We're going to build a six-axis collaborative robot arm on its own stand, with two grippers on the end, for loading lathes. Machine-tool dealers will sell it to small turning shops that can't find people for the night shift. Plan on 200 a year, at a middle price: the shops compare it with a year's wages, but a cheap one that stops at 3 a.m. comes back to us.

It carries 30 kg at the tool face, grippers included. Parts are round, 100 to 170 mm across and up to 8 kg, and it holds a blank and a finished part at once. It must reach 1.5 m from its shoulder to the last wrist joint, at any height from 700 to 1,200 mm, repeat within ±0.2 mm, and swing a quarter turn in 2 seconds. It should tuck in when the operator wants the door. People walk past it, so ISO 10218 and ISO/TS 15066 apply, and if any supply fails the arm stays put and the parts stay gripped. Coolant mist and chips are everywhere: IP54. A dealer's fitter must be able to change failed electronics on site without taking the arm apart.

It bolts to four M16 floor inserts on a 466 mm square and may cover 620 mm square. Everything but the cabinet stays under 220 kg, for a small hoist. Our existing cabinet gives 48 V at 60 A, 100 A for a second; the shop has 6 bar air. Keep the tool face to ISO 9409-1-80-6-M8, so other tools fit. We have CNC mills and lathes, a laser and press brake, welding, a paint line and an assembly hall. Outside, we can get forgings, castings of all kinds, extrusions, plastic and rubber mouldings, 3D printing, grinding, heat treatment, plating, circuit boards and the usual drive components.

**Design reasoning**

## What the arm has to hold

The worst case is the arm stretched level with 30 kg on the tool. With parts in the grippers I put that load's centre 140 mm in front of the tool face. The links add an estimated 8 kg (upper arm), 13 kg (elbow joint), 6 kg (forearm) and 15 kg (wrist).

- Shoulder: (8 × 0.44 + 13 × 0.87 + 6 × 1.2 + 15 × 1.7 + 30 × 1.97) × 9.81 ≈ 1,050 N m.
- Elbow: (6 × 0.33 + 15 × 0.83 + 30 × 1.10) × 9.81 ≈ 465 N m.
- First wrist joint, worst with the forearm upright: 30 × 9.81 × 0.32, plus the last joint's weight, ≈ 105 N m.

## Links that reach the spindle and still fold

The shoulder axis stands 527 mm above the floor. With 870 mm to the elbow, 783 mm to the wrist and 158 mm to the last joint, the arm is 1,811 mm long. At 1,200 mm height, √(1,811² − 673²) = 1,681 mm of level reach remains.

| Choice | Taken | Alternative | Why the alternative loses |
|---|---|---|---|
| Elbow | forearm 208 mm beside the upper arm | both in one plane | folded 160°, the tubes would run into each other for about 400 mm from the elbow; side by side they pass with 208 − 80 − 60 = 68 mm between them |
| Gears | strain wave | planetary, 1 arcmin of play | 1,811 × 0.00029 = 0.53 mm at the wrist, against ±0.2 mm |
| Upper arm | tube Ø160 × 5 | tube Ø120 × 5 | bending in this tube alone drops the wrist about 2.9 mm instead of 1.2 mm |
| | | one casting, 7 mm wall | 5.3 kg instead of 3.8 kg over the same 582 mm, and a long core |
| Grippers | tilted 45° each way | side by side, facing forward | the idle part faces the chuck too |
| | | back to back | pin tips about 470 mm apart in the door, instead of 385 mm at the outer pins |

With the 45° tilt, half a turn of the last joint swaps blank and finished part.

## Three drive sizes for six joints

Each joint has a cartridge that slides into a T-shaped housing from the output side: crossed roller bearing, gear, frameless motor, brake and motor encoder. The drive board and the output encoder go in from the back, and all sit round a hollow middle. Two large, one medium and three small joints cover the arm.

| Joint | Needs, standing | Gear and motor give | Peak | Brake holds |
|---|---|---|---|---|
| Base, shoulder | 1,050 N m (shoulder) | 1,100 N m (gear's limit; motor 9.5 × 160 × 0.8 = 1,216) | 1,530 N m | 10 × 160 = 1,600 N m |
| Elbow | 465 N m | 550 N m (motor 5.8 × 120 × 0.8 = 557) | 800 N m | 6 × 120 = 720 N m |
| Wrist, three | 105 N m | 140 N m (motor 1.8 × 100 × 0.8 = 144) | 200 N m | 2 × 100 = 200 N m |

The large output bearing has a pitch of 150 mm. A tilting moment of 1,600 N m puts 1,600 / 0.075 = 21 kN on it, a fifth of its static rating of 110 kN.

For the quarter turn, the stretched, loaded arm has about 200 kg m² round the base. 1,100 / 200 = 5.5 rad/s² brings it to 100°/s in 0.3 s, so 90° takes about 1.2 s before the rotor's own inertia is counted.

Each joint has two encoders: one on the motor shaft, and one on a wire tube that turns with the output, which reads the true joint angle behind the gear. A sleeve cast into the housing closes round the motor and leads its heat to the outside wall.

## Joining the links and keeping coolant out

Each output flange from the shoulder onward enters the neighbouring link as a spigot and is held by radial countersunk screws, which a rubber band covers. The base joint is screwed down from below instead. An O-ring sits in the corner of each rim, where the spigot's 45° nose squeezes it. A lip seal runs round each output flange, and each cap presses a foam gasket from 5 to 3.4 mm.

The arm tubes are bonded onto 45 mm sleeves. Dowels or radial screws fix their angle and back up the bond.

## Grippers that hold without power

An electric gripper would need about 2 × 1,000 N × 0.06 m/s = 120 W at the tool and a brake to hold. Air is simpler: 0.6 MPa on a Ø90 piston gives 3.8 kN. A 45° wedge drives both jaws, so each gets 1.9 kN before friction. I count on 1,000 N.

Each jaw moves 14 mm, and its two pins screw into rows of holes 10 mm apart. Every diameter in the range therefore finds a hole that leaves at least 3 mm to open, with 1 mm in hand to close. Bistable valves stay where they are without current, and a check valve beside them keeps the pressure in. With that one alone, a torn outer hose would drop the 8 kg part, so each gripper has a piloted check valve of its own in the closing port. A 4 mm hose from the opening port unlocks it, and its hand vent frees a caught finger when the air is off.

## What the main pieces are made of

| Pieces | Material | Process, and what it asks |
|---|---|---|
| Pedestal | cast iron | sand cast; pads limit the milling |
| Top plate | S235, 20 mm | laser cut, drilled |
| Six joint housings, elbow | A356 | sand cast with cores, walls from 5 mm; a few hundred a year of each kind doesn't repay a die |
| Base, end rings, motor carriers, end shields, wire tubes | 6061 | turned |
| Arm tubes | 6061 | ends bored for the sleeves |
| Output flanges | 7075 | turned; short threads carry the joint |
| Rotor shafts | 42CrMo4 | turned, flats milled, ground |
| Caps | PC-ABS | injection moulded, 1° draft |
| Bands | NBR | moulded; the coolant's oil would swell EPDM |
| Tool flange | 6061, nickel plated | turned, drilled |
| Bracket base, seats; side plates | 6061; 5052 | milled; laser cut |
| Gripper bodies | 6061, anodised | turned, milled |
| Wedges, jaw slides | 42CrMo4 | milled, hardened and ground where they run |
| Jaw plates | 7075 | milled |

Bought: gears with their bearings, motors, ball bearings, brakes, encoders, seals, valves, fittings and connectors.

## Cables inside, four hoses outside

Supply and bus run from board to board through the wire tubes, with a 30 mm bore in the large and medium joints and 17 mm in the wrist. There they twist rather than bend. Under the base they lie in one loose turn. A 30 A fuse on the elbow's board protects the thinner wrist cores.

One air hose runs inside as far as the valve block on the forearm. Beyond it there are four 6 mm hoses. Bundled they measure 14.5 mm, which would fill the wrist's grommets (14.6 mm) and leave no room for the cores. So they run outside, with a service loop at the elbow.

## Building it and changing a board

1. Bond the forearm and the upper arm. Radial screws fix the elbow in its tube; the other sleeves are reamed and dowelled once the bond has cured.
2. Build each motor, screw it to its gear, and slide the cartridge into its housing.
3. Add output flange, board and cable plate.
4. Join top plate, base and first joint on the bench, then set them on the pedestal.
5. Add the links outward, threading the harness and hanging each closed band on its link before the joint is put together; then fit caps, slide the bands over their screws, and add bracket and grippers.

To change a board, the fitter takes off the cap and the cable plate; gear and motor stay put. The output encoder's ring goes back against a flat on the wire tube, so it returns close to its old angle, and the motor's encoder then gives the exact zero.

## Against the brief

| Target | Verdict |
|---|---|
| 30 kg with grippers | not shown yet, standing: 1,050 of 1,100 N m at the shoulder; the margin is thin and the link masses are estimates, so links, bracket and grippers must be weighed and the lift tested |
| Parts 100 to 170 mm | met, by moving the pins: they must stand 36 to 80 mm from the middle, and the holes run from 12 to 92 mm |
| 8 kg a part | met on paper: 2 × 1,000 × 0.15 = 300 N of friction against 160 N at 1 g of acceleration; jaw force to be tested |
| 1.5 m reach, 700 to 1,200 mm up | met: 1,681 mm at the worst height |
| ±0.2 mm | to be tested |
| Quarter turn in 2 s | about 1.2 s worked out; to be timed |
| Tucks in | met: the elbow folds 160°, which brings the forearm's end from 1,653 to 300 mm from the shoulder axis |
| ISO 10218, ISO/TS 15066 | not met beside people: at full swing the load, 0.5 m to the side of the base axis, passes at 2.03 × 1.75 = 3.6 m/s and a jaw closes with up to 1,900 N, against 140 N allowed on a hand. Light curtains must stop arm and jaws before anyone is in reach, at a distance worked out from the measured stopping time; they stand outside the 620 mm square, so the buyer has to agree to the floor they take. The rest is to be tested, contact forces above all |
| Holds without power or air | arm: brakes exceed every standing load; grip: the check valve in each closing port stays shut even if an outer hose tears; leakage to be tested |
| IP54 | to be tested, and the PC-ABS caps with the shop's coolant on them, which can crack them |
| Electronics changed on site | met for the six drive boards; not met for the small board at the tool, which needs the tool flange taken off. It must move behind the last joint's cap, where only 13 mm lie between cable plate and cap; room and cooling there have to be worked out |
| Floor inserts, 620 mm square | met by the arm: 552 mm foot on the 466 mm square; not met with the light curtains, which stand outside the 620 mm and need the buyer's word |
| Under 220 kg | met by the arm: 187 kg, estimated; the light curtains aren't in it and may add 33 kg at most |
| 48 V, 60 A | to be tested with several axes moving; a full-speed lift at the shoulder alone would take about 48 A before the motor's own losses. The elbow's 465 × 2.09 / 0.8 / 48 = 25 A on top makes 73 A, so the controller must hold their sum down |
| Tool face | met: six M8 on an 80 mm circle, a Ø50 recess and a Ø8 dowel hole |
| Middle price | not costed; parts and hours have to be added up and set against a year's wages |
| No stops at 3 a.m. | not shown: the life of gears, twisting cores and hoses has to be worked out, then proved in a long run with chips on the jaw guides, which have no wipers |

Weak spots still open:

- The shoulder has only 5% in hand at full stretch, and no larger gear fits its Ø210 housing. Fast lifts there must use the peak rating, and at full speed they would take 1,050 × 1.75 / 0.8 = 2.3 kW from a 2 kW motor, so they are slower than swings. If the weighed links use up the 5%, gear and housing must grow.
- The joints have no hard stops; software limits protect the cables and keep the links off each other. Turned 130° from the pose drawn, the first wrist joint alone would drive an air elbow into the forearm. The limits must be safety-rated, or hard stops added.
- The outer hoses can snag, and the controller must keep the wrist from winding them up. They need a guide along the forearm.

Not yet drawn in the model that follows, and no release before they are settled: light curtains, the hose guide and the tool board's new place.

design.py (build123d, millimetres) builds the pieces and their assembly, and ends with product, the parts list, where each made piece names the folder of its shop programs. Its other words: bodies: what moves as one, the first standing still; joins: how the copies of a body hold; joints: a tree, each at 0 in the pose drawn; stops: copies that meet at the end of a range; loops: pins that close a linkage; couples: gears, screws, belts and cables; cables: drawn only; order: each copy with the way it comes from, and how far; show: about six seconds of the product at work; stands: false if it is held, hung or bolted down; mounted: what a wall, door or bench holds; yearly: how many are made in a year; spec: the ratings, loads, sizes and flows of such a product; drives: what moves each axis; tools: tool points with their payload; tolerances: datums, sizes and fits that matter, by piece. Part 1 of 4:

FILE: design.py
"""Six-axis 30 kg collaborative arm on a cast pedestal, with two pneumatic grippers."""

import math
from dataclasses import dataclass
from functools import cache

from build123d import *


# ---------------------------------------------------------------- links and pose
UPPER_ARM, FOREARM = 870, 783  # J2 to J3, J3 to J4
FOREARM_OFFSET = 208  # between the planes of the two tubes
LEAN, RISE = 35.3, 4.9  # upper arm from upright, forearm from level
WRIST_ANGLES = (111.8, 79.5, -88.3)
GAP = 1  # between a housing's face and the link that turns on it
SLIP, RIM_PLAY, GLUE, PRESS = 0.04, 0.12, 0.1, 0.02  # on the diameter, but on the radius for the sleeves in the arm tubes: pilots, spigots in their rims, bonded seats, the holes of pressed dowels
FLAT_PLAY = 0.08  # comes off the rotor shafts' flats
SLOT_PLAY = 1  # of two dowels, one enters a round hole and the other a slot that is so much longer than wide and points to the first
BREAK = 0.4  # cut edges that a hand meets
CORD, NOSE = 1.5, 2.1  # the O-ring in the corner of each rim, and the chamfer that squeezes it by a sixth
NOSE_ROOM, NOSE_ROUND = 0.2, 0.5  # under an end ring's nose, whose flange seats on the rim, and the radius of the edge that enters the O-ring

# ---------------------------------------------------------------- pedestal, top plate and base
FOOT, FOOT_HIGH, FOOT_CORNER, FOOT_SLOPE = 552, 32, 24, 5
FOOT_BOLTS, LEVEL_BOLTS = 466, 494
ANCHOR_DEEP = 20  # the anchor screws reach so far into the foundation
RELIEF_FROM, RELIEF_TO, RELIEF_HIGH = 36, 200, 10
PEDESTAL_LOW, PEDESTAL_TOP, PEDESTAL_HIGH, PEDESTAL_CORNER = 422, 362, 315, 14
NOTCH_WIDE, NOTCH_DEEP = 160, 11
OVAL_WIDE, OVAL_HIGH, OVAL_AT = 212, 130, 177
PEDESTAL_WALL, DECK, DECK_HOLE = 10, 36, 250
PLATE, PLATE_THICK, PLATE_CORNER, PLATE_BOLTS = 354, 20, 8, 310
PLATE_SPARE, PLATE_SPARE_D = (280, 202), 18  # four spare mounting holes
PLATE_HOLE = 180  # the turret's screws are reached through it
BASE_D, BASE_RIM, BASE_CONE, BASE_NECK, BASE_HIGH = 262, 11, 46, 205, 70
BASE_BOLTS, BASE_DOWELS = 232, 236
SCREW_POCKET, DOWEL_POCKET, POCKET_FLANK = 13, 7, 48
BASE_ROOM, BASE_WEB, BASE_HOLE, BASE_CIRCLE = 176, 12, 100, 156
INLET_D, INLET_THICK, INLET_CIRCLE, INLET_THREAD = 130, 3, 116, 40  # connector plate
INLET_SEAL, INLET_SEAL_DEEP = 106, 1.2  # the recess for its O-ring
INLET_DEEP, COIL_D = 80, 56  # it is dished for a loose coil of the harness
TURRET_DOWEL, TURRET_DOWEL_AT, TURRET_DOWEL_IN = 140, 15, 8  # circle, angle and depth of the dowel that clocks J1 on the base
MOUNT = PEDESTAL_HIGH + PLATE_THICK


# ---------------------------------------------------------------- the three joint sizes
@dataclass(frozen=True)
class Kit:
    """Shaft, brake, encoder and board sizes, which J1 to J3 share and the wrist joints share."""

    name: str
    tube: float  # wire tube
    tube_bore: float
    tube_end: float
    shaft_bore: float
    journal: float
    shoulder: float  # of the shaft, and the rotor's seat
    drive: float  # shaft ends, with two flats
    flats: float
    clip: tuple  # DIN 471: the groove's diameter and width, the ring's thickness, the collar beyond it
    ring_seat: float
    bearing: float  # outside diameter
    bearing_wide: float
    seal: float
    seal_wide: float
    hub: float  # round each bearing
    hub_long: float
    lip: float
    abut: float  # bore of what bears on a bearing's outer ring alone
    shield_play: float  # of the end shield's slotted pilot
    brake: float
    brake_high: float
    brake_circle: float
    screw: int  # brake, standoffs and cap
    ring: float  # encoder rings
    board: float
    board_hole: float
    post_circle: float
    low_post: float
    high_post: float
    plate: float  # thickness of the cable plate
    tube_bearing: tuple  # bore, outside and width: it carries the hub of the output encoder's ring in the cable plate
    plate_ring: float
    lead_at: float  # radius of the motor's leads and of their plug
    lead: float  # of each phase
    plug_at: float  # radius of the harness plugs
    plug: tuple
    wire: float
    wire_at: float  # how far off the axis the harness runs

    @property
    def shaft_bearing(self):
        return self.journal, self.bearing, self.bearing_wide

    @property
    def ring_long(self):
        """The output encoder's ring with its hub, which passes through the cable plate."""
        return RING_HIGH + RING_STEP + self.plate + RING_HUB


LARGE_KIT = Kit("Large", tube=35, tube_bore=30, tube_end=34, shaft_bore=37, journal=45, shoulder=51, drive=44, flats=41, clip=(41.5, 1.85, 1.75, 3.8),
                ring_seat=40, bearing=68, bearing_wide=12, seal=58, seal_wide=7, hub=78, hub_long=11, lip=2, abut=62, shield_play=0.08, brake=96, brake_high=24,
                brake_circle=87, screw=4, ring=52, board=134, board_hole=40, post_circle=122, low_post=35, high_post=15, plate=8, tube_bearing=(40, 50, 6), plate_ring=74,
                lead_at=53, lead=4, plug_at=52, plug=(9, 24, 15), wire=5, wire_at=-3)
SMALL_KIT = Kit("Small", tube=22, tube_bore=17, tube_end=21.5, shaft_bore=24, journal=30, shoulder=34, drive=29, flats=27.5, clip=(27.6, 1.6, 1.5, 2.1),
                ring_seat=27, bearing=42, bearing_wide=7, seal=37, seal_wide=4, hub=47, hub_long=7, lip=1.5, abut=39, shield_play=SLIP, brake=60, brake_high=16,
                brake_circle=53, screw=3, ring=35, board=89, board_hole=26, post_circle=80, low_post=26, high_post=14, plate=5, tube_bearing=(30, 37, 4), plate_ring=54,
                lead_at=34, lead=2, plug_at=35, plug=(6, 16, 10), wire=3, wire_at=0)
BOARD_THICK, RING_HIGH, RING_STEP, RING_HUB, SPRING_HIGH, FELT = 1.6, 6, 1, 5, 1, 2
READER, READER_SCREWS, SIGNAL_PLUG = (8, 18, 6), 12, (8, 5, 5)
TUBE_SEAT, TUBE_FLAT, BRAKE_DISC = 7, 0.5, (3, 8)
BRIDGE_WIDE, BRIDGE_Y, BRIDGE_NOTCH, BRIDGE_SCREWS = 52, (30, 47, 58), 30, (41, 51)  # heat bridge under the large board
PAD, PAD_SET = 1.25, 1  # its gap pad, free and fitted
GASKET, GASKET_SET, GASKET_WIDE = 5, 3.4, 6  # closed-cell foam: its height free and fitted, and its width


@dataclass(frozen=True)
class Size:
    """One joint size. Its pieces are drawn along z from the housing's output face, with the branch toward +x."""

    name: str
    kit: Kit
    barrel: float
    wall: float
    centre: float  # of the branch
    top: float  # of the cap
    rim: tuple  # the cap's depth opposite the branch, on the axis and at the branch
    crown: float
    recess: float
    cap_circle: float
    cap_wall: float
    spigot: float  # output flange
    spigot_long: float
    rim_screw: tuple  # thread, length, count
    track: float
    dust_seal: float
    pilot: float
    dish: float
    web: float
    output_screw: tuple  # thread, length, count, circle
    gear: float  # outside of the crossed roller bearing
    gear_z: tuple  # front of that bearing, back of the spline's flange behind it, back of the gear
    gear_screw: tuple
    race: float
    pitch: float  # of the gear's teeth
    cam_wide: float
    motor: float  # outside of gear and motor carrier
    motor_pilot: float
    stator: float
    stator_bore: float
    stack: tuple
    turns: float  # height of the end turns
    cradle: tuple  # front and back of the sleeve in the housing that takes the motor's heat
    carrier_end: float
    shield_end: float
    tie_screw: tuple
    ratio: int
    rating: tuple  # rated N m: the lesser of the gear's mean limit and the motor's times the ratio and 0.8; peak N m: the gear's limit; degrees a second
    brake: tuple  # N m and watts; times the ratio it holds the load, and stops it within the gear's limit

    @property
    def ring_end(self):
        """Back of the ring in the housing that the gear is screwed to."""
        return self.gear_z[1] + 2.5 * self.gear_screw[0] + 2

    @property
    def spline_flange(self):
        """Front of the circular spline's flange: the gear's screws clamp it between the bearing's outer ring and the housing."""
        return self.gear_z[1] - (self.gear_z[1] - self.gear_z[0]) // 5

    @property
    def hub_front(self):
        return self.gear_z[2] - self.kit.hub_long

    @property
    def cam_z(self):
        return self.hub_front - 1 - self.cam_wide

    @property
    def shaft_nose(self):
        return self.cam_z - self.kit.clip[1] - self.kit.clip[3]

    @property
    def spring_z(self):
        return self.hub_front + self.kit.lip + self.kit.seal_wide + 0.5

    @property
    def front_bearing(self):
        """It floats on the wave spring."""
        return self.spring_z + SPRING_HIGH

    @property
    def rear_bearing(self):
        """It takes the wave generator's thrust both ways: the brake clamps its outer ring, and a circlip holds its inner one."""
        return self.shield_end - self.kit.bearing_wide

    @property
    def brake_end(self):
        return self.shield_end + self.kit.brake_high

    @property
    def board_z(self):
        return self.shield_end + self.kit.low_post

    @property
    def plate_z(self):
        return self.board_z + BOARD_THICK + self.kit.high_post


LARGE = Size("Large", LARGE_KIT, barrel=210, wall=7, centre=121, top=254, rim=(106, 67, 21), crown=30, recess=138, cap_circle=176, cap_wall=3,
             spigot=184, spigot_long=27, rim_screw=(8, 20, 12), track=176, dust_seal=7, pilot=120, dish=126, web=14, output_screw=(12, 30, 12, 96),
             gear=190, gear_z=(16, 44, 92), gear_screw=(8, 45, 16, 176), race=150, pitch=127, cam_wide=18, motor=158, motor_pilot=136,
             stator=140, stator_bore=94, stack=(113, 153), turns=9, cradle=(110, 140), carrier_end=166, shield_end=172, tie_screw=(5, 90, 6, 149),
             ratio=160, rating=(1100, 1530, 100), brake=(10, 18))
MEDIUM = Size("Medium", LARGE_KIT, barrel=186, wall=6, centre=98, top=226, rim=(96, 62, 21), crown=28, recess=120, cap_circle=154, cap_wall=3,
              spigot=166, spigot_long=27, rim_screw=(6, 20, 12), track=146, dust_seal=6, pilot=100, dish=116, web=14, output_screw=(10, 30, 12, 78),
              gear=160, gear_z=(13, 36, 78), gear_screw=(6, 35, 12, 147), race=124, pitch=102, cam_wide=16, motor=134, motor_pilot=112,
              stator=116, stator_bore=86, stack=(93, 127), turns=7, cradle=(98, 124), carrier_end=138, shield_end=144, tie_screw=(5, 75, 6, 125),
              ratio=120, rating=(550, 800, 120), brake=(6, 14))
SMALL = Size("Small", SMALL_KIT, barrel=126, wall=5, centre=70, top=159, rim=(63, 57, 23), crown=27, recess=62, cap_circle=103, cap_wall=2.5,
             spigot=109, spigot_long=17, rim_screw=(5, 12, 8), track=97, dust_seal=4, pilot=68, dish=76, web=9, output_screw=(6, 20, 8, 50),
             gear=107, gear_z=(9, 22, 50), gear_screw=(4, 25, 12, 99), race=82, pitch=63.5, cam_wide=11, motor=90, motor_pilot=72,
             stator=76, stator_bore=50, stack=(62, 80), turns=5, cradle=(62, 82), carrier_end=88, shield_end=93, tie_screw=(3, 50, 6, 83),
             ratio=100, rating=(140, 200, 180), brake=(2, 8))
PILOT_LONG, RECESS_DEEP, CAP_DRAFT, LEDGE = 2.5, 4, 1, 4
FEED_AT, FEED_WALLS = 120, 3  # the boss that feeds a housing's cradle: degrees from the branch, and its diameter in walls


@dataclass(frozen=True)
class Socket:
    """The rim of a link: a spigot enters it and is held by radial screws under a band."""

    d: float
    seat: float
    band: float
    band_wide: float
    bore: float
    deep: float
    screw: tuple  # thread, length, count


SHOULDER_SOCKET = Socket(206, seat=202, band=208, band_wide=30, bore=LARGE.spigot, deep=LARGE.spigot_long, screw=LARGE.rim_screw)
ARM_SOCKET = Socket(200, seat=197, band=203, band_wide=18, bore=182, deep=27, screw=(6, 20, 16))
ELBOW_SOCKET = Socket(184, seat=181, band=190, band_wide=30, bore=MEDIUM.spigot, deep=MEDIUM.spigot_long, screw=MEDIUM.rim_screw)
WRIST_SOCKET = Socket(124, seat=120, band=125, band_wide=19, bore=SMALL.spigot, deep=SMALL.spigot_long, screw=SMALL.rim_screw)


@dataclass(frozen=True)
class Housing:
    size: Size
    branch: float  # diameter
    reach: float  # from the axis to the branch's end
    blend: float
    socket: Socket = None


UPPER_TUBE, FORE_TUBE = 160, 120
TUBE_WALL, END_WALL, SLEEVE = 5, 4.5, 45  # the tubes' ends are bored for their sleeves
BOND_DOWEL, BOND_SPREAD = (6, 12), 20  # two dowels clock each bonded sleeve and back up its bond, in holes reamed through both once it has cured; they lie on the far side
BASE_HOUSING = Housing(LARGE, SHOULDER_SOCKET.d, 171, 12, SHOULDER_SOCKET)
SHOULDER_HOUSING = Housing(LARGE, ARM_SOCKET.d, 144, 16, ARM_SOCKET)
ELBOW_HOUSING = Housing(MEDIUM, ELBOW_SOCKET.d, 135, 5, ELBOW_SOCKET)
FOREARM_HOUSING = Housing(SMALL, FORE_TUBE, 76, 7)
WRIST_HOUSING = Housing(SMALL, WRIST_SOCKET.d, 87, 3, WRIST_SOCKET)
LOWER_RING, UPPER_RING = (196, 3), (180, 6)  # diameter and thickness of the upper arm's end flanges
UPPER_TUBE_FROM = SHOULDER_HOUSING.reach + LOWER_RING[1]
UPPER_TUBE_LONG = UPPER_ARM - UPPER_TUBE_FROM - ELBOW_HOUSING.reach - UPPER_RING[1]
ELBOW_DROP = FOREARM_OFFSET - MEDIUM.centre  # from J3's output face to the forearm's axis
ELBOW_REACH, ELBOW_END, ELBOW_WALL = 102, 123, 7
FORE_TUBE_LONG = FOREARM - ELBOW_REACH - FOREARM_HOUSING.reach
FORE_SCREW = (5, 12, 16)  # they clock the bonded root of the forearm

# ---------------------------------------------------------------- tool flange, ISO 9409-1-80-6-M8
TOOL_D, TOOL_LONG, TOOL_BOSS, TOOL_FACE = 123, 67, 100, 70
TOOL_CIRCLE, TOOL_RECESS, TOOL_RECESS_DEEP = 80, 50, 6
TOOL_ROOM, TOOL_FLOOR, TOOL_PLUG_AT = 100, 56, 46
TOOL_BOARD, TOOL_POSTS, TOOL_POST, TOOL_HARNESS_AT = 68, 58, 6, 24
TOOL_THREAD = 12  # fine thread of the socket; its lead's plug passes the hole
TOOL_SPOT, TOOL_SPOT_DEEP = 20, 1  # the flat seat of the socket's seal
CENTRING_BORE, CENTRING_HIGH, CENTRING_SEAT = 36, 12, 6.2

# ---------------------------------------------------------------- bracket
SPLAY, SEAT_AT, SEAT_SHIFT = 45, 85, -5  # each gripper's tilt, the distance of its seat, and its place along the seat
BRACKET_LONG, BRACKET_WIDE, BRACKET_BASE = 214, 138, 12
SEAT_THICK, SEAT_END, SEAT_LIP, SEAT_LIP_END = 24, -58, 5, -74
SEAT_HOLE, SEAT_SCREWS = 92, (166, 60)
SIDE_LONG, SIDE_THICK, SIDE_FOOT, SIDE_DROP, SIDE_PITCH = 208, 6, 5, 4, 40

# ---------------------------------------------------------------- gripper: x across, y along the jaws' travel
BODY_D, BODY_HIGH, BODY_BEVEL = 136, 90, 20
BODY_SCREWS, BODY_DOWELS, NOTCH, NOTCH_FLOOR = (70, 92), 116, 12, 74
GROOVE_AT, GROOVE_WIDE, GROOVE_FLOOR = 38, 4, 51
PORTS, PORT_FACE, PORT_SPOT = ((20, 18), (-20, 45.5)), 60, 20  # y and z of the closing and the opening port
G18, G18_PITCH, PORT_DRILL = 9.73, 0.907, 4  # G1/8
BORE, BORE_END, STROKE, PISTON_HIGH, ROD, ROD_SEAL = 90, 48, 14, 12, 16, 52.5
LID_D, LID_FROM, LID_TO, LID_BOSS = 95, 5.65, 14, 30
CLIP_GROOVE, CLIP_WIDE = 98.5, 3.15  # DIN 472-95
LID_LEAD, LID_LEAD_ANGLE = 2, 20  # the cone that leads the lid's O-ring from the circlip's groove into its bore, ISO 3601-2
POCKET_FLOOR, POCKET_LONG, POCKET_CORNER = 57, 104, 4.5
SLIDE_WIDE, SLIDE_FLOOR, SLIDE_TOP, NECK_WIDE, NECK_TOP = 34, 70, 86, 20, 98
SLIDE_FROM, SLIDE_TO, SLIDE_ARM, SLIDE_PLAY = 33, 66, 32, 0.08
WEDGE, WEDGE_RIB, WEDGE_RIB_WIDE = (17, 28, 14), 4, 8
COVER_WIDE, COVER_SCREWS = 57, (45, 30)
JAW_WIDE, JAW_FROM, JAW_TO, JAW_THICK, JAW_KEY = 98, 2, 100, 12, 2
JAW_ROWS, JAW_PITCH, JAW_HOLES, JAW_SCREWS = 83, 10, 9, (41, 58)
PIN_AT, PIN_D, PIN_LONG, PIN_HEX, PIN_HEX_HIGH, PIN_ROOT = 92, 10, 43, 15, 8, 2
PIN_THREAD, PIN_PILOT = 11.5, 2  # the stud has no undercut: its thread runs out on a plain pilot
JAW_Z = NECK_TOP - JAW_KEY
WEDGE_Z = SLIDE_TOP - 0.5 - WEDGE[2]
VALVE_AT, VALVE, VALVE_SCREWS, VALVE_HOLE, SADDLE = 420, (76, 48, 26), 48, 18, 4  # valve block behind the forearm

# ---------------------------------------------------------------- holes and screws
COARSE = {2.5: 0.45, 3: 0.5, 4: 0.7, 5: 0.8, 6: 1, 8: 1.25, 10: 1.5, 12: 1.75, 16: 2}
TAP_DRILL = {2.5: 2.05, 3: 2.5, 4: 3.3, 5: 4.2, 6: 5, 8: 6.8, 10: 8.5, 12: 10.2, 16: 14}
CLEAR = {2.5: 2.9, 3: 3.4, 4: 4.5, 5: 5.5, 6: 6.6, 8: 9, 10: 11, 12: 13.5, 16: 17.5}
HEAD = {2.5: 4.5, 3: 5.5, 4: 7, 5: 8.5, 6: 10, 8: 13, 10: 16, 12: 18, 16: 24}
KEY = {2.5: 2, 3: 2.5, 4: 3, 5: 4, 6: 5, 8: 6, 10: 8, 12: 10, 16: 14}
SUNK_HEAD, SUNK = 2.24, 0.5  # ISO 10642 head in diameters, and how far it lies under the surface
UP = (Align.CENTER, Align.CENTER, Align.MIN)
DOWN = (Align.CENTER, Align.CENTER, Align.MAX)
FLIP = Rot(180, 0, 0)
ALONG_X = Rot(0, 90, 0)


@dataclass
class Holes:
    """Like holes. Each place lies on the surface, its z pointing out of the work."""

    places: list
    d: float
    depth: float
    thread: float = 0
    thread_depth: float = 0
    sink: float = 0
    ream: bool = False
    pitch: float = 0  # if it isn't the coarse one


def tapped(places, m, depth, through=False):
    return Holes(places, TAP_DRILL[m], depth if through else depth + 2 * COARSE[m], m, depth)


def clear(places, m, depth, sunk=False):
    return Holes(places, CLEAR[m], depth, sink=round(SUNK_HEAD * m + 2 * SUNK, 2) if sunk else 0)


def reamed(places, d, depth):
    return Holes(places, d, depth, ream=True)


def circle(d, count, z, start=0, down=False):
    """Places on a bolt circle."""
    return [Rot(0, 0, start + 360 * k / count) * Pos(d / 2, 0, z) * (FLIP if down else Pos()) for k in range(count)]


def radial(d, count, z):
    """Places round a cylinder, looking outward."""
    return [Rot(0, 0, 360 * (k + 0.5) / count) * Pos(d / 2, 0, z) * ALONG_X for k in range(count)]


def bond_dowels(d, z, side):
    """Places on a cylinder, looking outward, either way from an angle."""
    return [Rot(0, 0, side + turn) * Pos(d / 2, 0, z) * ALONG_X for turn in (-BOND_SPREAD, BOND_SPREAD)]


def corners(x, y, z, down=False):
    return [Pos(i * x / 2, j * y / 2, z) * (FLIP if down else Pos()) for i, j in ((1, 1), (-1, 1), (-1, -1), (1, -1))]


def lifted(places, by):
    return [p * Pos(0, 0, by) for p in places]


def drill(*sets):
    """Cuts sets of holes into the part being built."""
    for h in sets:
        r, over = h.d / 2, 0.2
        mouth = [(h.sink / 2 + over, over), (r, r - h.sink / 2)] if h.sink else [((h.thread or h.d) / 2, over)]
        thread = [(h.thread / 2, -h.thread_depth), (r, -h.thread_depth)] if 0 < h.thread_depth < h.depth else []
        tool = turned([(0, over), *mouth, *thread, (r if thread or not h.thread else h.thread / 2, -h.depth), (0, -h.depth)])
        with Locations(*h.places):
            add(tool, mode=Mode.SUBTRACT)


def dowel_slot(hole):
    """The outline of a dowel's hole that is drawn out along the x of its place."""
    with BuildSketch(Plane(hole.places[0])) as sketch:
        SlotOverall(hole.d + SLOT_PLAY, hole.d)
    return sketch.sketch


# ---------------------------------------------------------------- sketches
def chamfered(points):
    """An outline whose corners may carry a chamfer as a third number."""
    out = []
    for before, point, after in zip([points[-1], *points], points, [*points[1:], points[0]]):
        if len(point) == 2:
            out.append(point)
            continue
        for other in (before, after):
            share = point[2] / math.dist(point[:2], other[:2])
            out.append((point[0] + (other[0] - point[0]) * share, point[1] + (other[1] - point[1]) * share))
    return out


def profile(points, plane=Plane.XZ):
    with BuildSketch(plane) as sketch:
        with BuildLine():
            Polyline(*chamfered(points), close=True)
        make_face()
    return sketch.sketch


def turned(points):
    with BuildPart() as part:
        revolve(profile(points), Axis.Z)
    return part.part


def hoop(inner, outer, low, high, edge=0):
    """The section of a plain ring, from diameters."""
    return [(d / 2, z, edge)[:3 if edge else 2] for d, z in ((inner, low), (outer, low), (outer, high), (inner, high))]


def square(side, corner, z):
    with BuildSketch(Plane.XY.offset(z)) as sketch:
        RectangleRounded(side, side, corner)
    return sketch.sketch


def flatted(d, flats, z):
    """A circle with two flats."""
    with BuildSketch(Plane.XY.offset(z)) as sketch:
        Circle(d / 2)
        Rectangle(flats, d + 2, mode=Mode.INTERSECT)
    return sketch.sketch


# ================================================================ pedestal, top plate and base
def pedestal_side(z):
    return PEDESTAL_LOW + (PEDESTAL_TOP - PEDESTAL_LOW) * (z - FOOT_HIGH) / (PEDESTAL_HIGH - FOOT_HIGH)


def pedestal_block(stock=0):
    """The pedestal's outside, with stock for machining on the deck."""
    top, half, floor = PEDESTAL_HIGH + stock, NOTCH_WIDE / 2, PEDESTAL_HIGH - NOTCH_DEEP
    with BuildPart() as part:
        loft([square(FOOT, FOOT_CORNER, 0), square(FOOT - 2 * FOOT_SLOPE, FOOT_CORNER, FOOT_HIGH)])
        fillet(part.edges().group_by(Axis.Z)[-1], 5)
        loft([square(PEDESTAL_LOW, PEDESTAL_CORNER, FOOT_HIGH), square(pedestal_side(top), PEDESTAL_CORNER, top)])
        fillet([e for e in part.edges().filter_by_position(Axis.Z, FOOT_HIGH - 0.1, FOOT_HIGH + 0.1) if max(map(abs, e.center())) < PEDESTAL_LOW / 2 + 1], 8)
        mouth_half = half + 0.5 * (top + 1 - floor)
        for across in (Plane.XZ, Plane.YZ):  # between the deck's four pads
            with BuildSketch(across) as notch:
                Polygon((-half, floor), (half, floor), (mouth_half, top + 1), (-mouth_half, top + 1), align=None)
                fillet(notch.vertices().group_by(Axis.Y)[0], 3)
            extrude(amount=FOOT, both=True, mode=Mode.SUBTRACT)
    return part.part


def pedestal_reliefs(past=1):
    """The channels between the pads under the foot."""
    spread = 0.3 * (RELIEF_HIGH + past)
    with BuildPart() as part:
        for across in (Plane.XZ, Plane.YZ):
            with BuildSketch(across) as channels:
                for a, b in ((RELIEF_FROM, RELIEF_TO), (-RELIEF_TO, -RELIEF_FROM)):
                    Polygon((a - spread, -past), (b + spread, -past), (b, RELIEF_HIGH), (a, RELIEF_HIGH), align=None)
                fillet(channels.vertices().group_by(Axis.Y)[-1], 4)
            extrude(amount=FOOT / 2 + 10, both=True)
        loft([square(2 * (RELIEF_TO - 20 + spread), 20, -past), square(2 * (RELIEF_TO - 20), 20, RELIEF_HIGH)])
    return part.part


def pedestal_room(past=1):
    """The hollow with its corner gussets, the openings in floor and deck, and the oval opening."""
    floor, deck, top = RELIEF_HIGH + PEDESTAL_WALL, PEDESTAL_HIGH - DECK, PEDESTAL_HIGH + past
    rows = ((floor, 14), (deck - 90, 14), (deck, 75))  # height and corner radius
    with BuildPart() as part:
        loft([square(pedestal_side(z) - 2 * PEDESTAL_WALL, corner, z) for z, corner in rows], ruled=True)
        fillet(part.edges().group_by(Axis.Z)[-1] + part.edges().group_by(Axis.Z)[0], 6)
        loft([square(DECK_HOLE - 0.06 * (z - PEDESTAL_HIGH), 50, z) for z in (deck, top)])
        loft([square(DECK_HOLE + 0.06 * (floor - z), 50, z) for z in (-past, floor)])
        with BuildSketch(Plane.XZ):
            with Locations((0, OVAL_AT)):
                SlotOverall(OVAL_WIDE, OVAL_HIGH)
        extrude(amount=PEDESTAL_LOW / 2 + past)
    return part.part


def pedestal_holes():
    return [clear(corners(FOOT_BOLTS, FOOT_BOLTS, FOOT_HIGH), 16, FOOT_HIGH),
            tapped(circle(LEVEL_BOLTS, 4, FOOT_HIGH), 12, FOOT_HIGH, through=True),
            tapped(corners(PLATE_BOLTS, PLATE_BOLTS, PEDESTAL_HIGH), 16, 31)]


def make_pedestal():
    with BuildPart() as part:
        add(pedestal_block())
        add([pedestal_room(), pedestal_reliefs()], mode=Mode.SUBTRACT)
        drill(*pedestal_holes())
    return part.part


def base_screws(z):
    return circle(BASE_BOLTS, 6, z, 30)


def base_dowels(z):
    return circle(BASE_DOWELS, 2, z, 60)


def top_plate_holes():
    t = PLATE_THICK
    return [clear(corners(PLATE_BOLTS, PLATE_BOLTS, t), 16, t), Holes(corners(*PLATE_SPARE, t), PLATE_SPARE_D, t),
            tapped(base_screws(t), 12, t, through=True), reamed(base_dowels(t), 10 - PRESS, t)]


def make_top_plate():
    with BuildPart() as part:
        with BuildSketch():
            RectangleRounded(PLATE, PLATE, PLATE_CORNER)
            Circle(PLATE_HOLE / 2, mode=Mode.SUBTRACT)
        extrude(amount=PLATE_THICK)
        chamfer([edge for face in part.faces().filter_by(Axis.Z) for edge in face.outer_wire().edges()], BREAK)
        drill(*top_plate_holes())
    return part.part


BASE_FLOOR = BASE_HIGH - LARGE.spigot_long
BASE_CEILING = BASE_FLOOR - BASE_WEB


def base_profile():
    seal = BASE_CEILING + INLET_SEAL_DEEP
    return [(BASE_ROOM / 2, 0, 1), (BASE_D / 2, 0, 1), (BASE_D / 2, BASE_RIM - BREAK), (BASE_D / 2 - BREAK, BASE_RIM), (BASE_NECK / 2, BASE_CONE),
            (BASE_NECK / 2, BASE_HIGH, 0.5), (LARGE.spigot / 2, BASE_HIGH, 1), (LARGE.spigot / 2, BASE_FLOOR), (BASE_HOLE / 2, BASE_FLOOR, 1), (BASE_HOLE / 2, seal),
            (INLET_SEAL / 2, seal), (INLET_SEAL / 2, BASE_CEILING), (BASE_ROOM / 2, BASE_CEILING)]


def base_pockets():
    """Place and root radius of the vee pockets round the screws and dowels."""
    return [(p, SCREW_POCKET) for p in base_screws(BASE_RIM)] + [(p, DOWEL_POCKET) for p in base_dowels(BASE_RIM)]


def turret_dowel(z, down=False):
    return circle(TURRET_DOWEL, 1, z, TURRET_DOWEL_AT, down)


def base_holes():
    return [clear(base_screws(BASE_RIM), 12, BASE_RIM), reamed(base_dowels(BASE_RIM)[1:], 10, BASE_RIM),
            clear(circle(BASE_CIRCLE, 12, BASE_FLOOR), 10, BASE_WEB), tapped(circle(INLET_CIRCLE, 4, BASE_FLOOR, 45), 4, BASE_WEB, through=True),
            reamed(turret_dowel(BASE_FLOOR), 8 - PRESS, BASE_WEB)]


def base_slot():
    return Holes(base_dowels(BASE_RIM)[:1], 10 + SLIP, BASE_RIM)


def make_base():
    flank = math.radians(POCKET_FLANK)
    with BuildPart() as part:
        revolve(profile(base_profile()), Axis.Z)
        for place, root in base_pockets():
            with BuildSketch(Plane(place)) as pocket:
                apex = -root / math.sin(flank)
                Polygon((apex, 0), (apex + 40, -40 * math.tan(flank)), (apex + 40, 40 * math.tan(flank)), align=None)
                fillet(pocket.vertices().sort_by(Axis.X)[0], root)
            extrude(amount=BASE_CONE - BASE_RIM, mode=Mode.SUBTRACT)
        drill(*base_holes())
        extrude(dowel_slot(base_slot()), -BASE_RIM, mode=Mode.SUBTRACT)
    return part.part


INLET_FLOOR = INLET_THICK - INLET_DEEP


def connector_plate_profile():
    hole, bore, wall = INLET_THREAD / 2 + 0.25, BASE_HOLE / 2, BASE_HOLE / 2 + INLET_THICK
    return [(hole, -INLET_DEEP, 0.3), (wall, -INLET_DEEP, 1), (wall, 0), (INLET_D / 2, 0, 0.3), (INLET_D / 2, INLET_THICK, 0.3), (bore, INLET_THICK, 0.5),
            (bore, INLET_FLOOR, 1), (hole, INLET_FLOOR)]


def connector_plate_holes():
    return [clear(circle(INLET_CIRCLE, 4, INLET_THICK, 45), 4, INLET_THICK)]


def make_connector_plate():
    with BuildPart() as part:
        revolve(profile(connector_plate_profile()), Axis.Z)
        drill(*connector_plate_holes())
    return part.part


# ================================================================ housings, caps and bands
def rim_arc(s, lift=0):
    """Centre (x, z) and radius of the arc along which housing and cap part."""
    (a, b, c), r = (s.top - depth + lift for depth in s.rim), s.barrel / 2
    z = (a * a + c * c - 2 * b * b + 2 * r * r) / (2 * (a + c - 2 * b))
    x = ((c * c - a * a) - 2 * z * (c - a)) / (4 * r)
    return x, z, math.hypot(x, b - z)


def rim_z(s, x, lift=0):
    cx, cz, radius = rim_arc(s, lift)
    return cz - math.sqrt(radius**2 - (x - cx) ** 2)


def rim_outline(s, lift=0, past=14, plane=Plane.XZ):
    """Side view of all that lies on the cap's side of the parting."""
    r, far = s.barrel / 2, 400
    left, right = (-r - past, rim_z(s, -r - past, lift)), (r + past, rim_z(s, r + past, lift))
    with BuildSketch(plane) as sketch:
        with BuildLine():
            ThreePointArc(left, (0, rim_z(s, 0, lift)), right)
            Polyline(right, (far, right[1]), (far, far), (-far, far), (-far, left[1]), left)
        make_face()
    return sketch.sketch


@cache
def cap_side(s, lift=0):
    with BuildPart() as part:
        extrude(rim_outline(s, lift), 200, both=True)
    return part.part


@cache
def tee(h, wall=0, front=0, reach=0):
    """Barrel and branch, blended; with a wall, the room inside. front and reach lengthen the two."""
    s = h.size
    r, rb = s.barrel / 2 - wall, h.branch / 2 - wall
    with BuildPart() as part:
        with Locations((0, 0, -front)):
            Cylinder(r, s.top + front, align=UP, rotation=(0, 0, 180))
        with Locations(Pos(0, 0, s.centre) * ALONG_X):
            Cylinder(rb, h.reach + reach, align=UP)
        fillet([e for e in part.edges() if e.geom_type not in (GeomType.LINE, GeomType.CIRCLE)], h.blend + wall / 2)
    return part.part


def mouth(h):
    """The place at the branch's end, its z pointing out."""
    return Pos(h.reach, 0, h.size.centre) * ALONG_X


def mouth_bore(h):
    return h.socket.bore - 2 * LEDGE if h.socket else FORE_TUBE - 4 * TUBE_WALL - 2


def cradle(s, stock=0):
    """A sleeve round the motor carrier, which slides into it in thermal paste, and a web to the barrel's wall opposite the branch.
    It leads the heat of winding, brake and board past the gear into the housing, at about 0.1 K/W in the large joint.
    A boss in the web stands under a riser and feeds the sleeve as it freezes."""
    (low, high), bore, back, skin = s.cradle, (s.motor + GLUE) / 2 - stock, s.motor / 2 + s.wall, s.barrel / 2 - s.wall
    under, over, root = (low + high - s.wall) / 2, (low + high + s.wall) / 2, 2.5
    web = [(back - 1, under - root - 1), (back + root, under), (skin - root, under), (skin + 1, under - root - 1),
           (skin + 1, over + root + 1), (skin - root, over), (back + root, over), (back - 1, over + root + 1)]
    with BuildPart() as part:
        revolve(profile([(bore, low, 1 + stock), (back, low, 1.5), (back, high, 1.5), (bore, high)]), Axis.Z)
        revolve(profile(web, Plane.YZ), Axis.Z, 180)
        with Locations(Rot(0, 0, FEED_AT) * Pos(back - 2, 0, (low + high) / 2) * ALONG_X):
            Cylinder(FEED_WALLS * s.wall / 2, skin - back + 4, align=UP)
    return part.part


@cache
def housing_room(h, past=1, stock=0):
    """The cored hollow. It leaves a ring for the gear's screws, the motor's cradle and a thick rim in the branch; stock stays on their seats."""
    s, r, wall = h.size, h.size.barrel / 2 - 0.5, h.size.barrel / 2 - h.size.wall
    rim_long, throat = h.socket.deep + LEDGE if h.socket else LEDGE, mouth_bore(h) / 2
    seat, ring, shoulder = s.gear / 2 - stock, s.motor / 2 + 1 - stock, s.gear_z[1] - stock
    step = h.branch / 2 - s.wall + 1 - throat
    with BuildPart() as part:
        add(tee(h, s.wall, past))
        split(bisect_by=Plane.YZ.offset(h.reach - rim_long - step), keep=Keep.BOTTOM)
        with Locations(mouth(h) * Pos(0, 0, -rim_long)):
            add(turned([(0, -step), (throat + step - 1, -step), (throat, -1), (throat, rim_long + past + (0 if h.socket else SLEEVE)),
                        (0, rim_long + past + (0 if h.socket else SLEEVE))]))
        revolve(profile([(seat, -past - 1), (r, -past - 1), (r, s.ring_end + 3.5), (wall + 0.5, s.ring_end + 3.5), (wall - 3, s.ring_end), (ring, s.ring_end),
                         (ring, shoulder), (seat, shoulder, 2)[:3 if stock else 2]]), Axis.Z, mode=Mode.SUBTRACT)
        add(cradle(s, stock), mode=Mode.SUBTRACT)
    return part.part


def socket_cuts(k):
    """Sections that are cut from a rim whose end face is z = 0: the bore with its lead-in, and the band's seat."""
    bore = [(0, 1), (k.bore / 2 + 1, 1), (k.bore / 2 + 1, 0), (k.bore / 2, -1), (k.bore / 2, -k.deep), (0, -k.deep)]
    return bore, hoop(k.seat, k.d + 10, -k.band_wide, 1)


def socket_screws(k):
    return radial(k.seat, k.screw[2], -min(k.band_wide, k.deep + 1) / 2)


def socket_holes(k, place):
    return clear([place * p for p in socket_screws(k)], k.screw[0], (k.seat - k.bore) / 2 + 0.5, sunk=True)


def spigot_holes(k, place):
    """The threads in a spigot; place is the end face of the rim that it enters."""
    wall = (k.seat - k.bore) / 2
    return tapped([place * p for p in lifted(socket_screws(k), -wall)], k.screw[0], k.screw[1] + SUNK - wall + 1.5 * COARSE[k.screw[0]])


def gear_screws(s, z):
    return circle(s.gear_screw[3], s.gear_screw[2], z, 180 / s.gear_screw[2], down=True)


def sleeve_holes(tube, z, side, place=Pos()):
    """For the pressed dowels in a sleeve."""
    return reamed([place * p for p in bond_dowels(tube - 2 * (END_WALL + GLUE), z, side)], BOND_DOWEL[0] - PRESS, BOND_DOWEL[1] - END_WALL)


def housing_holes(h):
    s = h.size
    holes = [tapped(gear_screws(s, s.gear_z[1]), s.gear_screw[0], s.ring_end + 2 - s.gear_z[1], through=True)]
    return holes + [socket_holes(h.socket, mouth(h)) if h.socket else sleeve_holes(FORE_TUBE, SLEEVE / 2, -90, mouth(h))]


def housing(h):
    s = h.size
    with BuildPart() as part:
        add(tee(h))
        if not h.socket:  # a spigot, bonded into the forearm tube
            with Locations(mouth(h)):
                sleeve = FORE_TUBE / 2 - END_WALL - GLUE
                add(turned([(0, 0), (sleeve, 0), (sleeve, SLEEVE, 1), (0, SLEEVE)]))
        add(cap_side(s), mode=Mode.SUBTRACT)
        add(housing_room(h), mode=Mode.SUBTRACT)
        revolve(profile([(0, 0), (s.gear / 2 + 1, 0), (s.gear / 2, 1), (0, 1)]), Axis.Z, mode=Mode.SUBTRACT)
        for cut in socket_cuts(h.socket) if h.socket else ():
            with Locations(mouth(h)):
                add(turned(cut), mode=Mode.SUBTRACT)
        drill(*housing_holes(h))
    return part.part


def make_base_housing():
    return housing(BASE_HOUSING)


def make_shoulder_housing():
    return housing(SHOULDER_HOUSING)


def make_elbow_housing():
    return housing(ELBOW_HOUSING)


def make_forearm_housing():
    return housing(FOREARM_HOUSING)


def make_wrist_housing():
    return housing(WRIST_HOUSING)


@cache
def dome(s, wall=0):
    """The cap's outside, or with a wall its inside, before the parting trims it."""
    low, shoulder = s.top - s.rim[0] - 12, s.top - s.crown
    slope = math.tan(math.radians(CAP_DRAFT))
    r = s.barrel / 2 - (s.rim[1] - s.crown) * slope
    foot, flat, recess = r + (shoulder - low) * slope, r - s.crown, s.recess / 2 + wall / 4
    with BuildPart() as part:
        with BuildSketch(Plane.XZ) as section:
            with BuildLine():
                Polyline((r - wall, shoulder), (foot - wall, low), (0, low), (0, s.top - RECESS_DEEP - wall), (recess - 7, s.top - RECESS_DEEP - wall),
                         (recess, s.top - wall), (flat, s.top - wall))
                CenterArc((flat, shoulder), s.crown - wall, 0, 90)
            make_face()
            fillet(section.vertices().filter_by_position(Axis.X, 1, recess + 0.1), 4)
        revolve(axis=Axis.Z)
    return part.part


def cap_screws(s):
    return circle(s.cap_circle, 4, s.plate_z + s.kit.plate + s.cap_wall, 45)


def cap_well(s):
    """The drafted well for a screw's head, and the hole under it."""
    r, hole = HEAD[s.kit.screw] / 2 + 0.5, CLEAR[s.kit.screw] / 2
    return turned([(0, 30), (r + 0.6, 30), (r, 0), (hole + 0.05, 0), (hole, -s.cap_wall), (0, -s.cap_wall)])


@cache
def cap_room(s):
    boss = HEAD[s.kit.screw] / 2 + 0.5 + 0.6 * s.cap_wall
    with BuildPart() as part:
        add(dome(s, s.cap_wall))
        with Locations(*cap_screws(s)):
            add(turned([(0, -s.cap_wall), (boss, -s.cap_wall), (boss + 0.6, 30), (0, 30)]), mode=Mode.SUBTRACT)
    return part.part


def cap(s):
    with BuildPart() as part:
        add(dome(s))
        add(cap_room(s), mode=Mode.SUBTRACT)
        add(cap_side(s, GASKET_SET), mode=Mode.INTERSECT)
        with Locations(*cap_screws(s)):
            add(cap_well(s), mode=Mode.SUBTRACT)
    return part.part


def make_large_cap():
    return cap(LARGE)


def make_medium_cap():
    return cap(MEDIUM)


def make_small_cap():
    return cap(SMALL)


def gasket(s):
    with BuildPart() as part:
        revolve(profile(hoop(s.barrel - 2 * GASKET_WIDE, s.barrel, 0, s.top)), Axis.Z)
        add(cap_side(s), mode=Mode.INTERSECT)
        add(cap_side(s, GASKET), mode=Mode.SUBTRACT)
    return part.part


def make_large_gasket():
    return gasket(LARGE)


def make_medium_gasket():
    return gasket(MEDIUM)


def make_small_gasket():
    return gasket(SMALL)


BAND_GRIP = 0.98  # a band's bore as moulded, against its seat


def band(k):
    with BuildPart() as part:
        with BuildSketch(Plane.XZ) as section:
            Polygon(*hoop(round(BAND_GRIP * k.seat, 1), k.band, -k.band_wide, 0), align=None)
            fillet(section.vertices().group_by(Axis.X)[-1], 1.5)
        revolve(axis=Axis.Z)
    return part.part


def make_shoulder_band():
    return band(SHOULDER_SOCKET)


def make_arm_band():
    return band(ARM_SOCKET)


def make_elbow_band():
    return band(ELBOW_SOCKET)


def make_wrist_band():
    return band(WRIST_SOCKET)


# ================================================================ upper arm, elbow and forearm
def end_ring_profile(k, flange):
    """A spigot for the housing, a flange, and a sleeve that is bonded into the tube; only the flange shows."""
    spigot, sleeve, (d, thick) = (k.bore - RIM_PLAY) / 2, UPPER_TUBE / 2 - END_WALL - GLUE, flange
    bore = UPPER_TUBE / 2 - 2 * TUBE_WALL
    room, end = min(k.bore / 2 - 21, bore), NOSE_ROOM - k.deep
    return [(room, end, 1), (spigot, end, NOSE - NOSE_ROOM), (spigot, 0), (d / 2, 0, 0.3), (d / 2, thick, thick / 2), (sleeve, thick),
            (sleeve, thick + SLEEVE, 1), (bore, thick + SLEEVE, 0.5), *([(bore, thick), (room, thick - bore + room)] if room < bore else [])]


def end_ring_holes(k, flange):
    return [spigot_holes(k, Pos()), sleeve_holes(UPPER_TUBE, flange[1] + SLEEVE / 2, 0 if k is ARM_SOCKET else 180)]


def end_ring(k, flange):
    with BuildPart() as part:
        revolve(profile(end_ring_profile(k, flange)), Axis.Z)
        fillet(part.faces().sort_by(Axis.Z)[0].outer_wire().edges(), NOSE_ROUND)
        drill(*end_ring_holes(k, flange))
    return part.part


def make_lower_end_ring():
    return end_ring(ARM_SOCKET, LOWER_RING)


def make_upper_end_ring():
    return end_ring(ELBOW_SOCKET, UPPER_RING)


def tube_profile(d, long):
    r, seat, bore, deep = d / 2, d / 2 - END_WALL, d / 2 - TUBE_WALL, SLEEVE + 1
    return [(seat, 0, 0.5), (r, 0), (r, long), (seat, long, 0.5), (seat, long - deep), (bore, long - deep), (bore, deep), (seat, deep)]


UPPER_DOWELS = [p for z in (SLEEVE / 2, UPPER_TUBE_LONG - SLEEVE / 2) for p in bond_dowels(UPPER_TUBE, z, 0)]
FORE_DOWELS = bond_dowels(FORE_TUBE, FORE_TUBE_LONG - SLEEVE / 2, 180)


def upper_arm_tube_holes():
    return [reamed(UPPER_DOWELS, BOND_DOWEL[0] - PRESS, TUBE_WALL)]


def make_upper_arm_tube():
    with BuildPart() as part:
        revolve(profile(tube_profile(UPPER_TUBE, UPPER_TUBE_LONG)), Axis.Z)
        drill(*upper_arm_tube_holes())
    return part.part


FORE_SOCKET = Socket(FORE_TUBE, FORE_TUBE, WRIST_SOCKET.band, WRIST_SOCKET.band_wide, FORE_TUBE - 2 * END_WALL, SLEEVE, FORE_SCREW)
VALVE_SEAT = Pos(-FORE_TUBE / 2, 0, VALVE_AT - ELBOW_REACH) * Location(Plane((0, 0, 0), (0, 0, 1), (-1, 0, 0)))  # on the forearm tube


def forearm_tube_holes():
    return [socket_holes(FORE_SOCKET, FLIP), reamed(FORE_DOWELS, BOND_DOWEL[0] - PRESS, TUBE_WALL), Holes([VALVE_SEAT], VALVE_HOLE, TUBE_WALL + 2),
            tapped([VALVE_SEAT * p for p in circle(VALVE_SCREWS, 2, 0)], 5, TUBE_WALL + 1, through=True)]


def make_forearm_tube():
    with BuildPart() as part:
        revolve(profile(tube_profile(FORE_TUBE, FORE_TUBE_LONG)), Axis.Z)
        drill(*forearm_tube_holes())
    return part.part


ELBOW_RIM = Pos(0, 0, -GAP)  # the elbow's two ends, z pointing out
ELBOW_MOUTH = Pos(ELBOW_REACH, 0, -ELBOW_DROP) * ALONG_X
ELBOW_START = -GAP - ELBOW_SOCKET.band_wide
ELBOW_BORE = FORE_TUBE - 2 * TUBE_WALL - 22
ELBOW_ROWS = range(0, 91, 15)


def elbow_section(angle, wall):
    """A circle across the bend. Inner and outer edge each follow a quarter of an ellipse."""
    c, s = math.cos(math.radians(angle)), math.sin(math.radians(angle))
    drop = ELBOW_DROP + ELBOW_START
    middle = Vector(ELBOW_REACH * (1 - c), 0, ELBOW_START - drop * s)
    across = Vector(ELBOW_SOCKET.d / 2 * c, 0, ELBOW_END / 2 * s)
    with BuildSketch(Plane(middle, across, across.cross(Vector(0, -1, 0)))) as sketch:
        Circle(across.length - wall)
    return sketch.sketch


@cache
def elbow_block(stock=0):
    sleeve = FORE_TUBE / 2 - END_WALL - GLUE + stock
    with BuildPart() as part:
        loft([elbow_section(a, 0) for a in ELBOW_ROWS])
        revolve(profile(hoop(0, ELBOW_SOCKET.d, ELBOW_START, -GAP + 2 * stock)), Axis.Z)
        with Locations(ELBOW_MOUTH):
            add(turned([(0, 0), (ELBOW_END / 2, 0), (ELBOW_END / 2, stock), (sleeve, stock), (sleeve, SLEEVE + 2 * stock), (0, SLEEVE + 2 * stock)]
                       if stock else [(0, 0), (sleeve, 0), (sleeve, SLEEVE, 1), (0, SLEEVE)]))
    return part.part


@cache
def elbow_room(past=1):
    first, last = ELBOW_SOCKET.d / 2 - ELBOW_SOCKET.bore / 2 + LEDGE, (ELBOW_END - ELBOW_BORE) / 2
    walls = [first, ELBOW_WALL + 2, ELBOW_WALL, ELBOW_WALL, ELBOW_WALL + 1, ELBOW_WALL + 5, last]
    with BuildPart() as part:
        loft([elbow_section(a, wall) for a, wall in zip(ELBOW_ROWS, walls)])
        revolve(profile(hoop(0, ELBOW_SOCKET.bore - 2 * LEDGE, ELBOW_START, past)), Axis.Z)
        with Locations(ELBOW_MOUTH):
            Cylinder(ELBOW_BORE / 2, SLEEVE + past, align=UP)
    return part.part


def elbow_holes():
    return [socket_holes(ELBOW_SOCKET, ELBOW_RIM),
            tapped([ELBOW_MOUTH * FLIP * p for p in lifted(socket_screws(FORE_SOCKET), -END_WALL)], FORE_SCREW[0], 12.5, through=True)]


def make_elbow():
    with BuildPart() as part:
        add(elbow_block())
        add(elbow_room(), mode=Mode.SUBTRACT)
        for cut in socket_cuts(ELBOW_SOCKET):
            with Locations(ELBOW_RIM):
                add(turned(cut), mode=Mode.SUBTRACT)
        drill(*elbow_holes())
    return part.part


# ================================================================ the drive cartridge
MOTOR_READER_AT, OUTPUT_READER_AT, BRAKE_LEAD_AT, MOTOR_LEAD_AT = 210, 300, 290, 90  # degrees from the branch
PLUG_AWAY, PLUG_INSET = 29, 6  # from the output's read head to its plug, and from the board's edge to the other signal plugs


def flange_front(s):
    return -GAP - s.spigot_long


def output_flange_profile(s):
    k, front, spigot = s.kit, flange_front(s), (s.spigot - RIM_PLAY) / 2
    return [(k.tube_bore / 2, -s.web, 1), (s.dish / 2, -s.web), (s.dish / 2, front, 1), (spigot, front, NOSE), (spigot, -GAP, 0.5), (s.track / 2, -GAP),
            (s.track / 2, s.dust_seal, 0.5), (s.pilot / 2, s.dust_seal, 0.5), (s.pilot / 2, 0), (k.tube_end / 2, 0, 0.5), (k.tube_end / 2, -TUBE_SEAT),
            (k.tube_bore / 2, -TUBE_SEAT)]

def output_screws(s, z):
    return circle(s.output_screw[3], s.output_screw[2], z, down=True)


def output_flange_holes(s):
    socket = {LARGE: SHOULDER_SOCKET, MEDIUM: ELBOW_SOCKET, SMALL: WRIST_SOCKET}[s]
    holes = [clear(output_screws(s, -s.web), s.output_screw[0], s.web), spigot_holes(socket, Pos(0, 0, -GAP))]
    on_base = [tapped(circle(BASE_CIRCLE, 12, flange_front(s), down=True), 10, 21), reamed(turret_dowel(flange_front(s), down=True), 8, TURRET_DOWEL_IN + 1)]
    return holes + on_base * (s is LARGE)


def output_flange(s):
    with BuildPart() as part:
        revolve(profile(output_flange_profile(s)), Axis.Z)
        drill(*output_flange_holes(s))
    return part.part


def make_large_output_flange():
    return output_flange(LARGE)


def make_medium_output_flange():
    return output_flange(MEDIUM)


def make_small_output_flange():
    return output_flange(SMALL)


def tube_top(s):
    return s.plate_z + s.kit.plate + RING_HUB


def wire_tube_profile(s):
    """Both ends are turned down: one is bonded into the output flange, the other carries the output encoder's ring."""
    k, low, high, end = s.kit, -TUBE_SEAT, tube_top(s), (s.kit.tube_end - SLIP) / 2
    return [(k.tube_bore / 2, low, 0.3), (end, low, 0.4), (end, 1), (k.tube / 2, 1), (k.tube / 2, high - k.ring_long),
            (end, high - k.ring_long), (end, high, 0.4), (k.tube_bore / 2, high, 0.3)]


def tube_flat(s):
    """Distance from the axis, and foot. The set screw on it puts the encoder's ring back within a turn of the motor, whose encoder then gives the zero."""
    return s.kit.tube_end / 2 - TUBE_FLAT, tube_top(s) - RING_HUB


def wire_tube(s):
    across, foot = tube_flat(s)
    with BuildPart() as part:
        revolve(profile(wire_tube_profile(s)), Axis.Z)
        with Locations((across + 1, 0, foot)):
            Box(2, s.kit.tube, RING_HUB, align=UP, mode=Mode.SUBTRACT)
    return part.part


def make_large_wire_tube():
    return wire_tube(LARGE)


def make_medium_wire_tube():
    return wire_tube(MEDIUM)


def make_small_wire_tube():
    return wire_tube(SMALL)


def motor_carrier_profile(s):
    k, back, pilot = s.kit, s.gear_z[2], (s.motor_pilot - SLIP) / 2
    floor, throat = s.spring_z + k.bearing_wide, k.journal / 2 + 1.5
    return [(throat, s.hub_front, 0.3), (k.hub / 2, s.hub_front, 1), (k.hub / 2, back - PILOT_LONG), (pilot, back - PILOT_LONG, 0.5), (pilot, back),
            (s.motor / 2, back, 0.5), (s.motor / 2, s.carrier_end, 0.5), (s.stator / 2, s.carrier_end, 0.5), (s.stator / 2, s.stack[0]),
            (s.stator / 2 - 1.5, s.stack[0]), (s.stator / 2 - 1.5, floor), (k.bearing / 2, floor, 0.5), (k.bearing / 2, s.spring_z),
            (k.seal / 2, s.spring_z, 0.5), (k.seal / 2, s.hub_front + k.lip), (throat, s.hub_front + k.lip)]


def tie_screws(s, z):
    return circle(s.tie_screw[3], s.tie_screw[2], z)


def motor_carrier_holes(s):
    return [clear(tie_screws(s, s.carrier_end), s.tie_screw[0], s.carrier_end - s.gear_z[2])]


def turns_recess(s):
    """Inner and outer diameter, bottom and top of the recess round the hub, where a long stator's end turns reach below the carrier's floor."""
    low, floor = s.stack[0] - s.turns - 1, s.spring_z + s.kit.bearing_wide
    return (s.kit.hub, s.stator - 3, low, floor) if low < floor else None


def motor_carrier(s):
    with BuildPart() as part:
        revolve(profile(motor_carrier_profile(s)), Axis.Z)
        if recess := turns_recess(s):
            revolve(profile(hoop(*recess)), Axis.Z, mode=Mode.SUBTRACT)
        drill(*motor_carrier_holes(s))
    return part.part


def make_large_motor_carrier():
    return motor_carrier(LARGE)


def make_medium_motor_carrier():
    return motor_carrier(MEDIUM)


def make_small_motor_carrier():
    return motor_carrier(SMALL)


def end_shield_profile(s):
    k, pilot, step, nose = s.kit, (s.stator - s.kit.shield_play) / 2, s.carrier_end - PILOT_LONG, s.rear_bearing - s.kit.lip
    return [(k.abut / 2, nose, 0.3), (k.hub / 2, nose, 0.5), (k.hub / 2, step), (pilot, step, 0.5), (pilot, s.carrier_end), (s.motor / 2, s.carrier_end, 0.5),
            (s.motor / 2, s.shield_end, 0.5), (k.bearing / 2, s.shield_end, 0.5), (k.bearing / 2, s.rear_bearing), (k.abut / 2, s.rear_bearing)]


def posts(k, z):
    return circle(k.post_circle, 4, z, 45)


def brake_screws(k, z):
    return circle(k.brake_circle, 3, z, 30)


def bridge_screws(k, z):
    """The wrist's boards lose 5 W at most, and have no heat bridge."""
    return [Pos(side * BRIDGE_SCREWS[0] / 2, BRIDGE_SCREWS[1], z) for side in (-1, 1) if k is LARGE_KIT]


def end_shield_holes(s):
    k, z, thick = s.kit, s.shield_end, s.shield_end - s.carrier_end + PILOT_LONG
    return [clear(tie_screws(s, z), s.tie_screw[0], thick), tapped(posts(k, z) + brake_screws(k, z) + bridge_screws(k, z), k.screw, thick, through=True)]


def lead_slot(k):
    """Width of the slot for the motor's leads. It is open at the rim, so that their plug needn't pass it."""
    return k.plug[1] - 2


def end_shield(s):
    k = s.kit
    with BuildPart() as part:
        revolve(profile(end_shield_profile(s)), Axis.Z)
        with BuildSketch(Plane.XY.offset(s.carrier_end - PILOT_LONG)):
            with PolarLocations(k.lead_at + s.motor / 4, 1, MOTOR_LEAD_AT):
                SlotCenterToCenter(s.motor / 2, lead_slot(k))
        extrude(amount=s.shield_end - s.carrier_end + PILOT_LONG, mode=Mode.SUBTRACT)
        drill(*end_shield_holes(s))
    return part.part


def make_large_end_shield():
    return end_shield(LARGE)


def make_medium_end_shield():
    return end_shield(MEDIUM)


def make_small_end_shield():
    return end_shield(SMALL)


BRIDGE_LOW, BRIDGE_HIGH = LARGE_KIT.brake_high + 2, LARGE_KIT.low_post - PAD_SET
BRIDGE_SPOT, BRIDGE_SPOT_DEEP, BRIDGE_CORNER = 8, 6.5, 6.5


def heat_bridge_holes():
    places = bridge_screws(LARGE_KIT, BRIDGE_HIGH)
    return [clear(places, 4, BRIDGE_HIGH), Holes(places, BRIDGE_SPOT, BRIDGE_SPOT_DEEP)]


def bridge_notch():
    """For the motor's leads and the pins of their plug."""
    with BuildSketch() as sketch:
        with Locations((0, BRIDGE_Y[1] + BRIDGE_NOTCH / 2)):
            RectangleRounded(BRIDGE_NOTCH, BRIDGE_NOTCH, BRIDGE_CORNER)
    return sketch.sketch


def make_large_heat_bridge():
    """Leads the heat from under the MOSFETs past the brake into the end shield."""
    inner, leg, outer = BRIDGE_Y
    with BuildPart() as part:
        section = [(leg, 0), (outer, 0), (outer, BRIDGE_HIGH), (inner, BRIDGE_HIGH), (inner, BRIDGE_LOW), (leg, BRIDGE_LOW)]
        extrude(profile(section, Plane.YZ), BRIDGE_WIDE / 2, both=True)
        with Locations((0, leg)):
            Box(BRIDGE_NOTCH, outer, BRIDGE_LOW, align=UP, mode=Mode.SUBTRACT)
        extrude(bridge_notch(), BRIDGE_HIGH, mode=Mode.SUBTRACT)
        drill(*heat_bridge_holes())
    return part.part


def rotor_shaft_profile(s):
    k, floor = s.kit, s.front_bearing + s.kit.bearing_wide
    bore, drive, journal, seat = k.shaft_bore / 2, k.drive / 2, k.journal / 2 + 0.005, k.shoulder / 2
    cam_end, step = s.cam_z + s.cam_wide, s.brake_end + 0.5
    return [(bore, s.shaft_nose, 0.3), (drive, s.shaft_nose, 0.5), (drive, cam_end + 1), (journal, cam_end + 2.5), (journal, floor), (seat, floor, 0.3),
            (seat, floor + 2), (seat + 2, floor + 2, 0.5), (seat + 2, s.stack[0], 0.3), (seat, s.stack[0]), (seat, s.rear_bearing, 0.5),
            (journal, s.rear_bearing), (journal, s.shield_end - 1.5), (drive, s.shield_end), (drive, step, 0.5), (k.ring_seat / 2, step),
            (k.ring_seat / 2, step + RING_HIGH, 0.3), (bore, step + RING_HIGH, 0.3)]


def shaft_flats(s):
    """From and to, for the wave generator and for the brake disc."""
    return (s.shaft_nose, s.cam_z + s.cam_wide), (s.shield_end + 1, s.brake_end + 0.5)


def clip_grooves(s):
    """From and to. One circlip holds the wave generator against the ends of the flats, the other the rear bearing against its shoulder."""
    return (s.cam_z - s.kit.clip[1], s.cam_z), (s.shield_end, s.shield_end + s.kit.clip[1])


def rotor_shaft(s):
    with BuildPart() as part:
        revolve(profile(rotor_shaft_profile(s)), Axis.Z)
        for groove in clip_grooves(s):
            revolve(profile(hoop(s.kit.clip[0], s.kit.journal, *groove)), Axis.Z, mode=Mode.SUBTRACT)
        for low, high in shaft_flats(s):
            with Locations(*circle(s.kit.flats - FLAT_PLAY + 4, 2, low)):
                Box(4, s.kit.drive, high - low, align=UP, mode=Mode.SUBTRACT)
    return part.part


def make_large_rotor_shaft():
    return rotor_shaft(LARGE)


def make_medium_rotor_shaft():
    return rotor_shaft(MEDIUM)


def make_small_rotor_shaft():
    return rotor_shaft(SMALL)
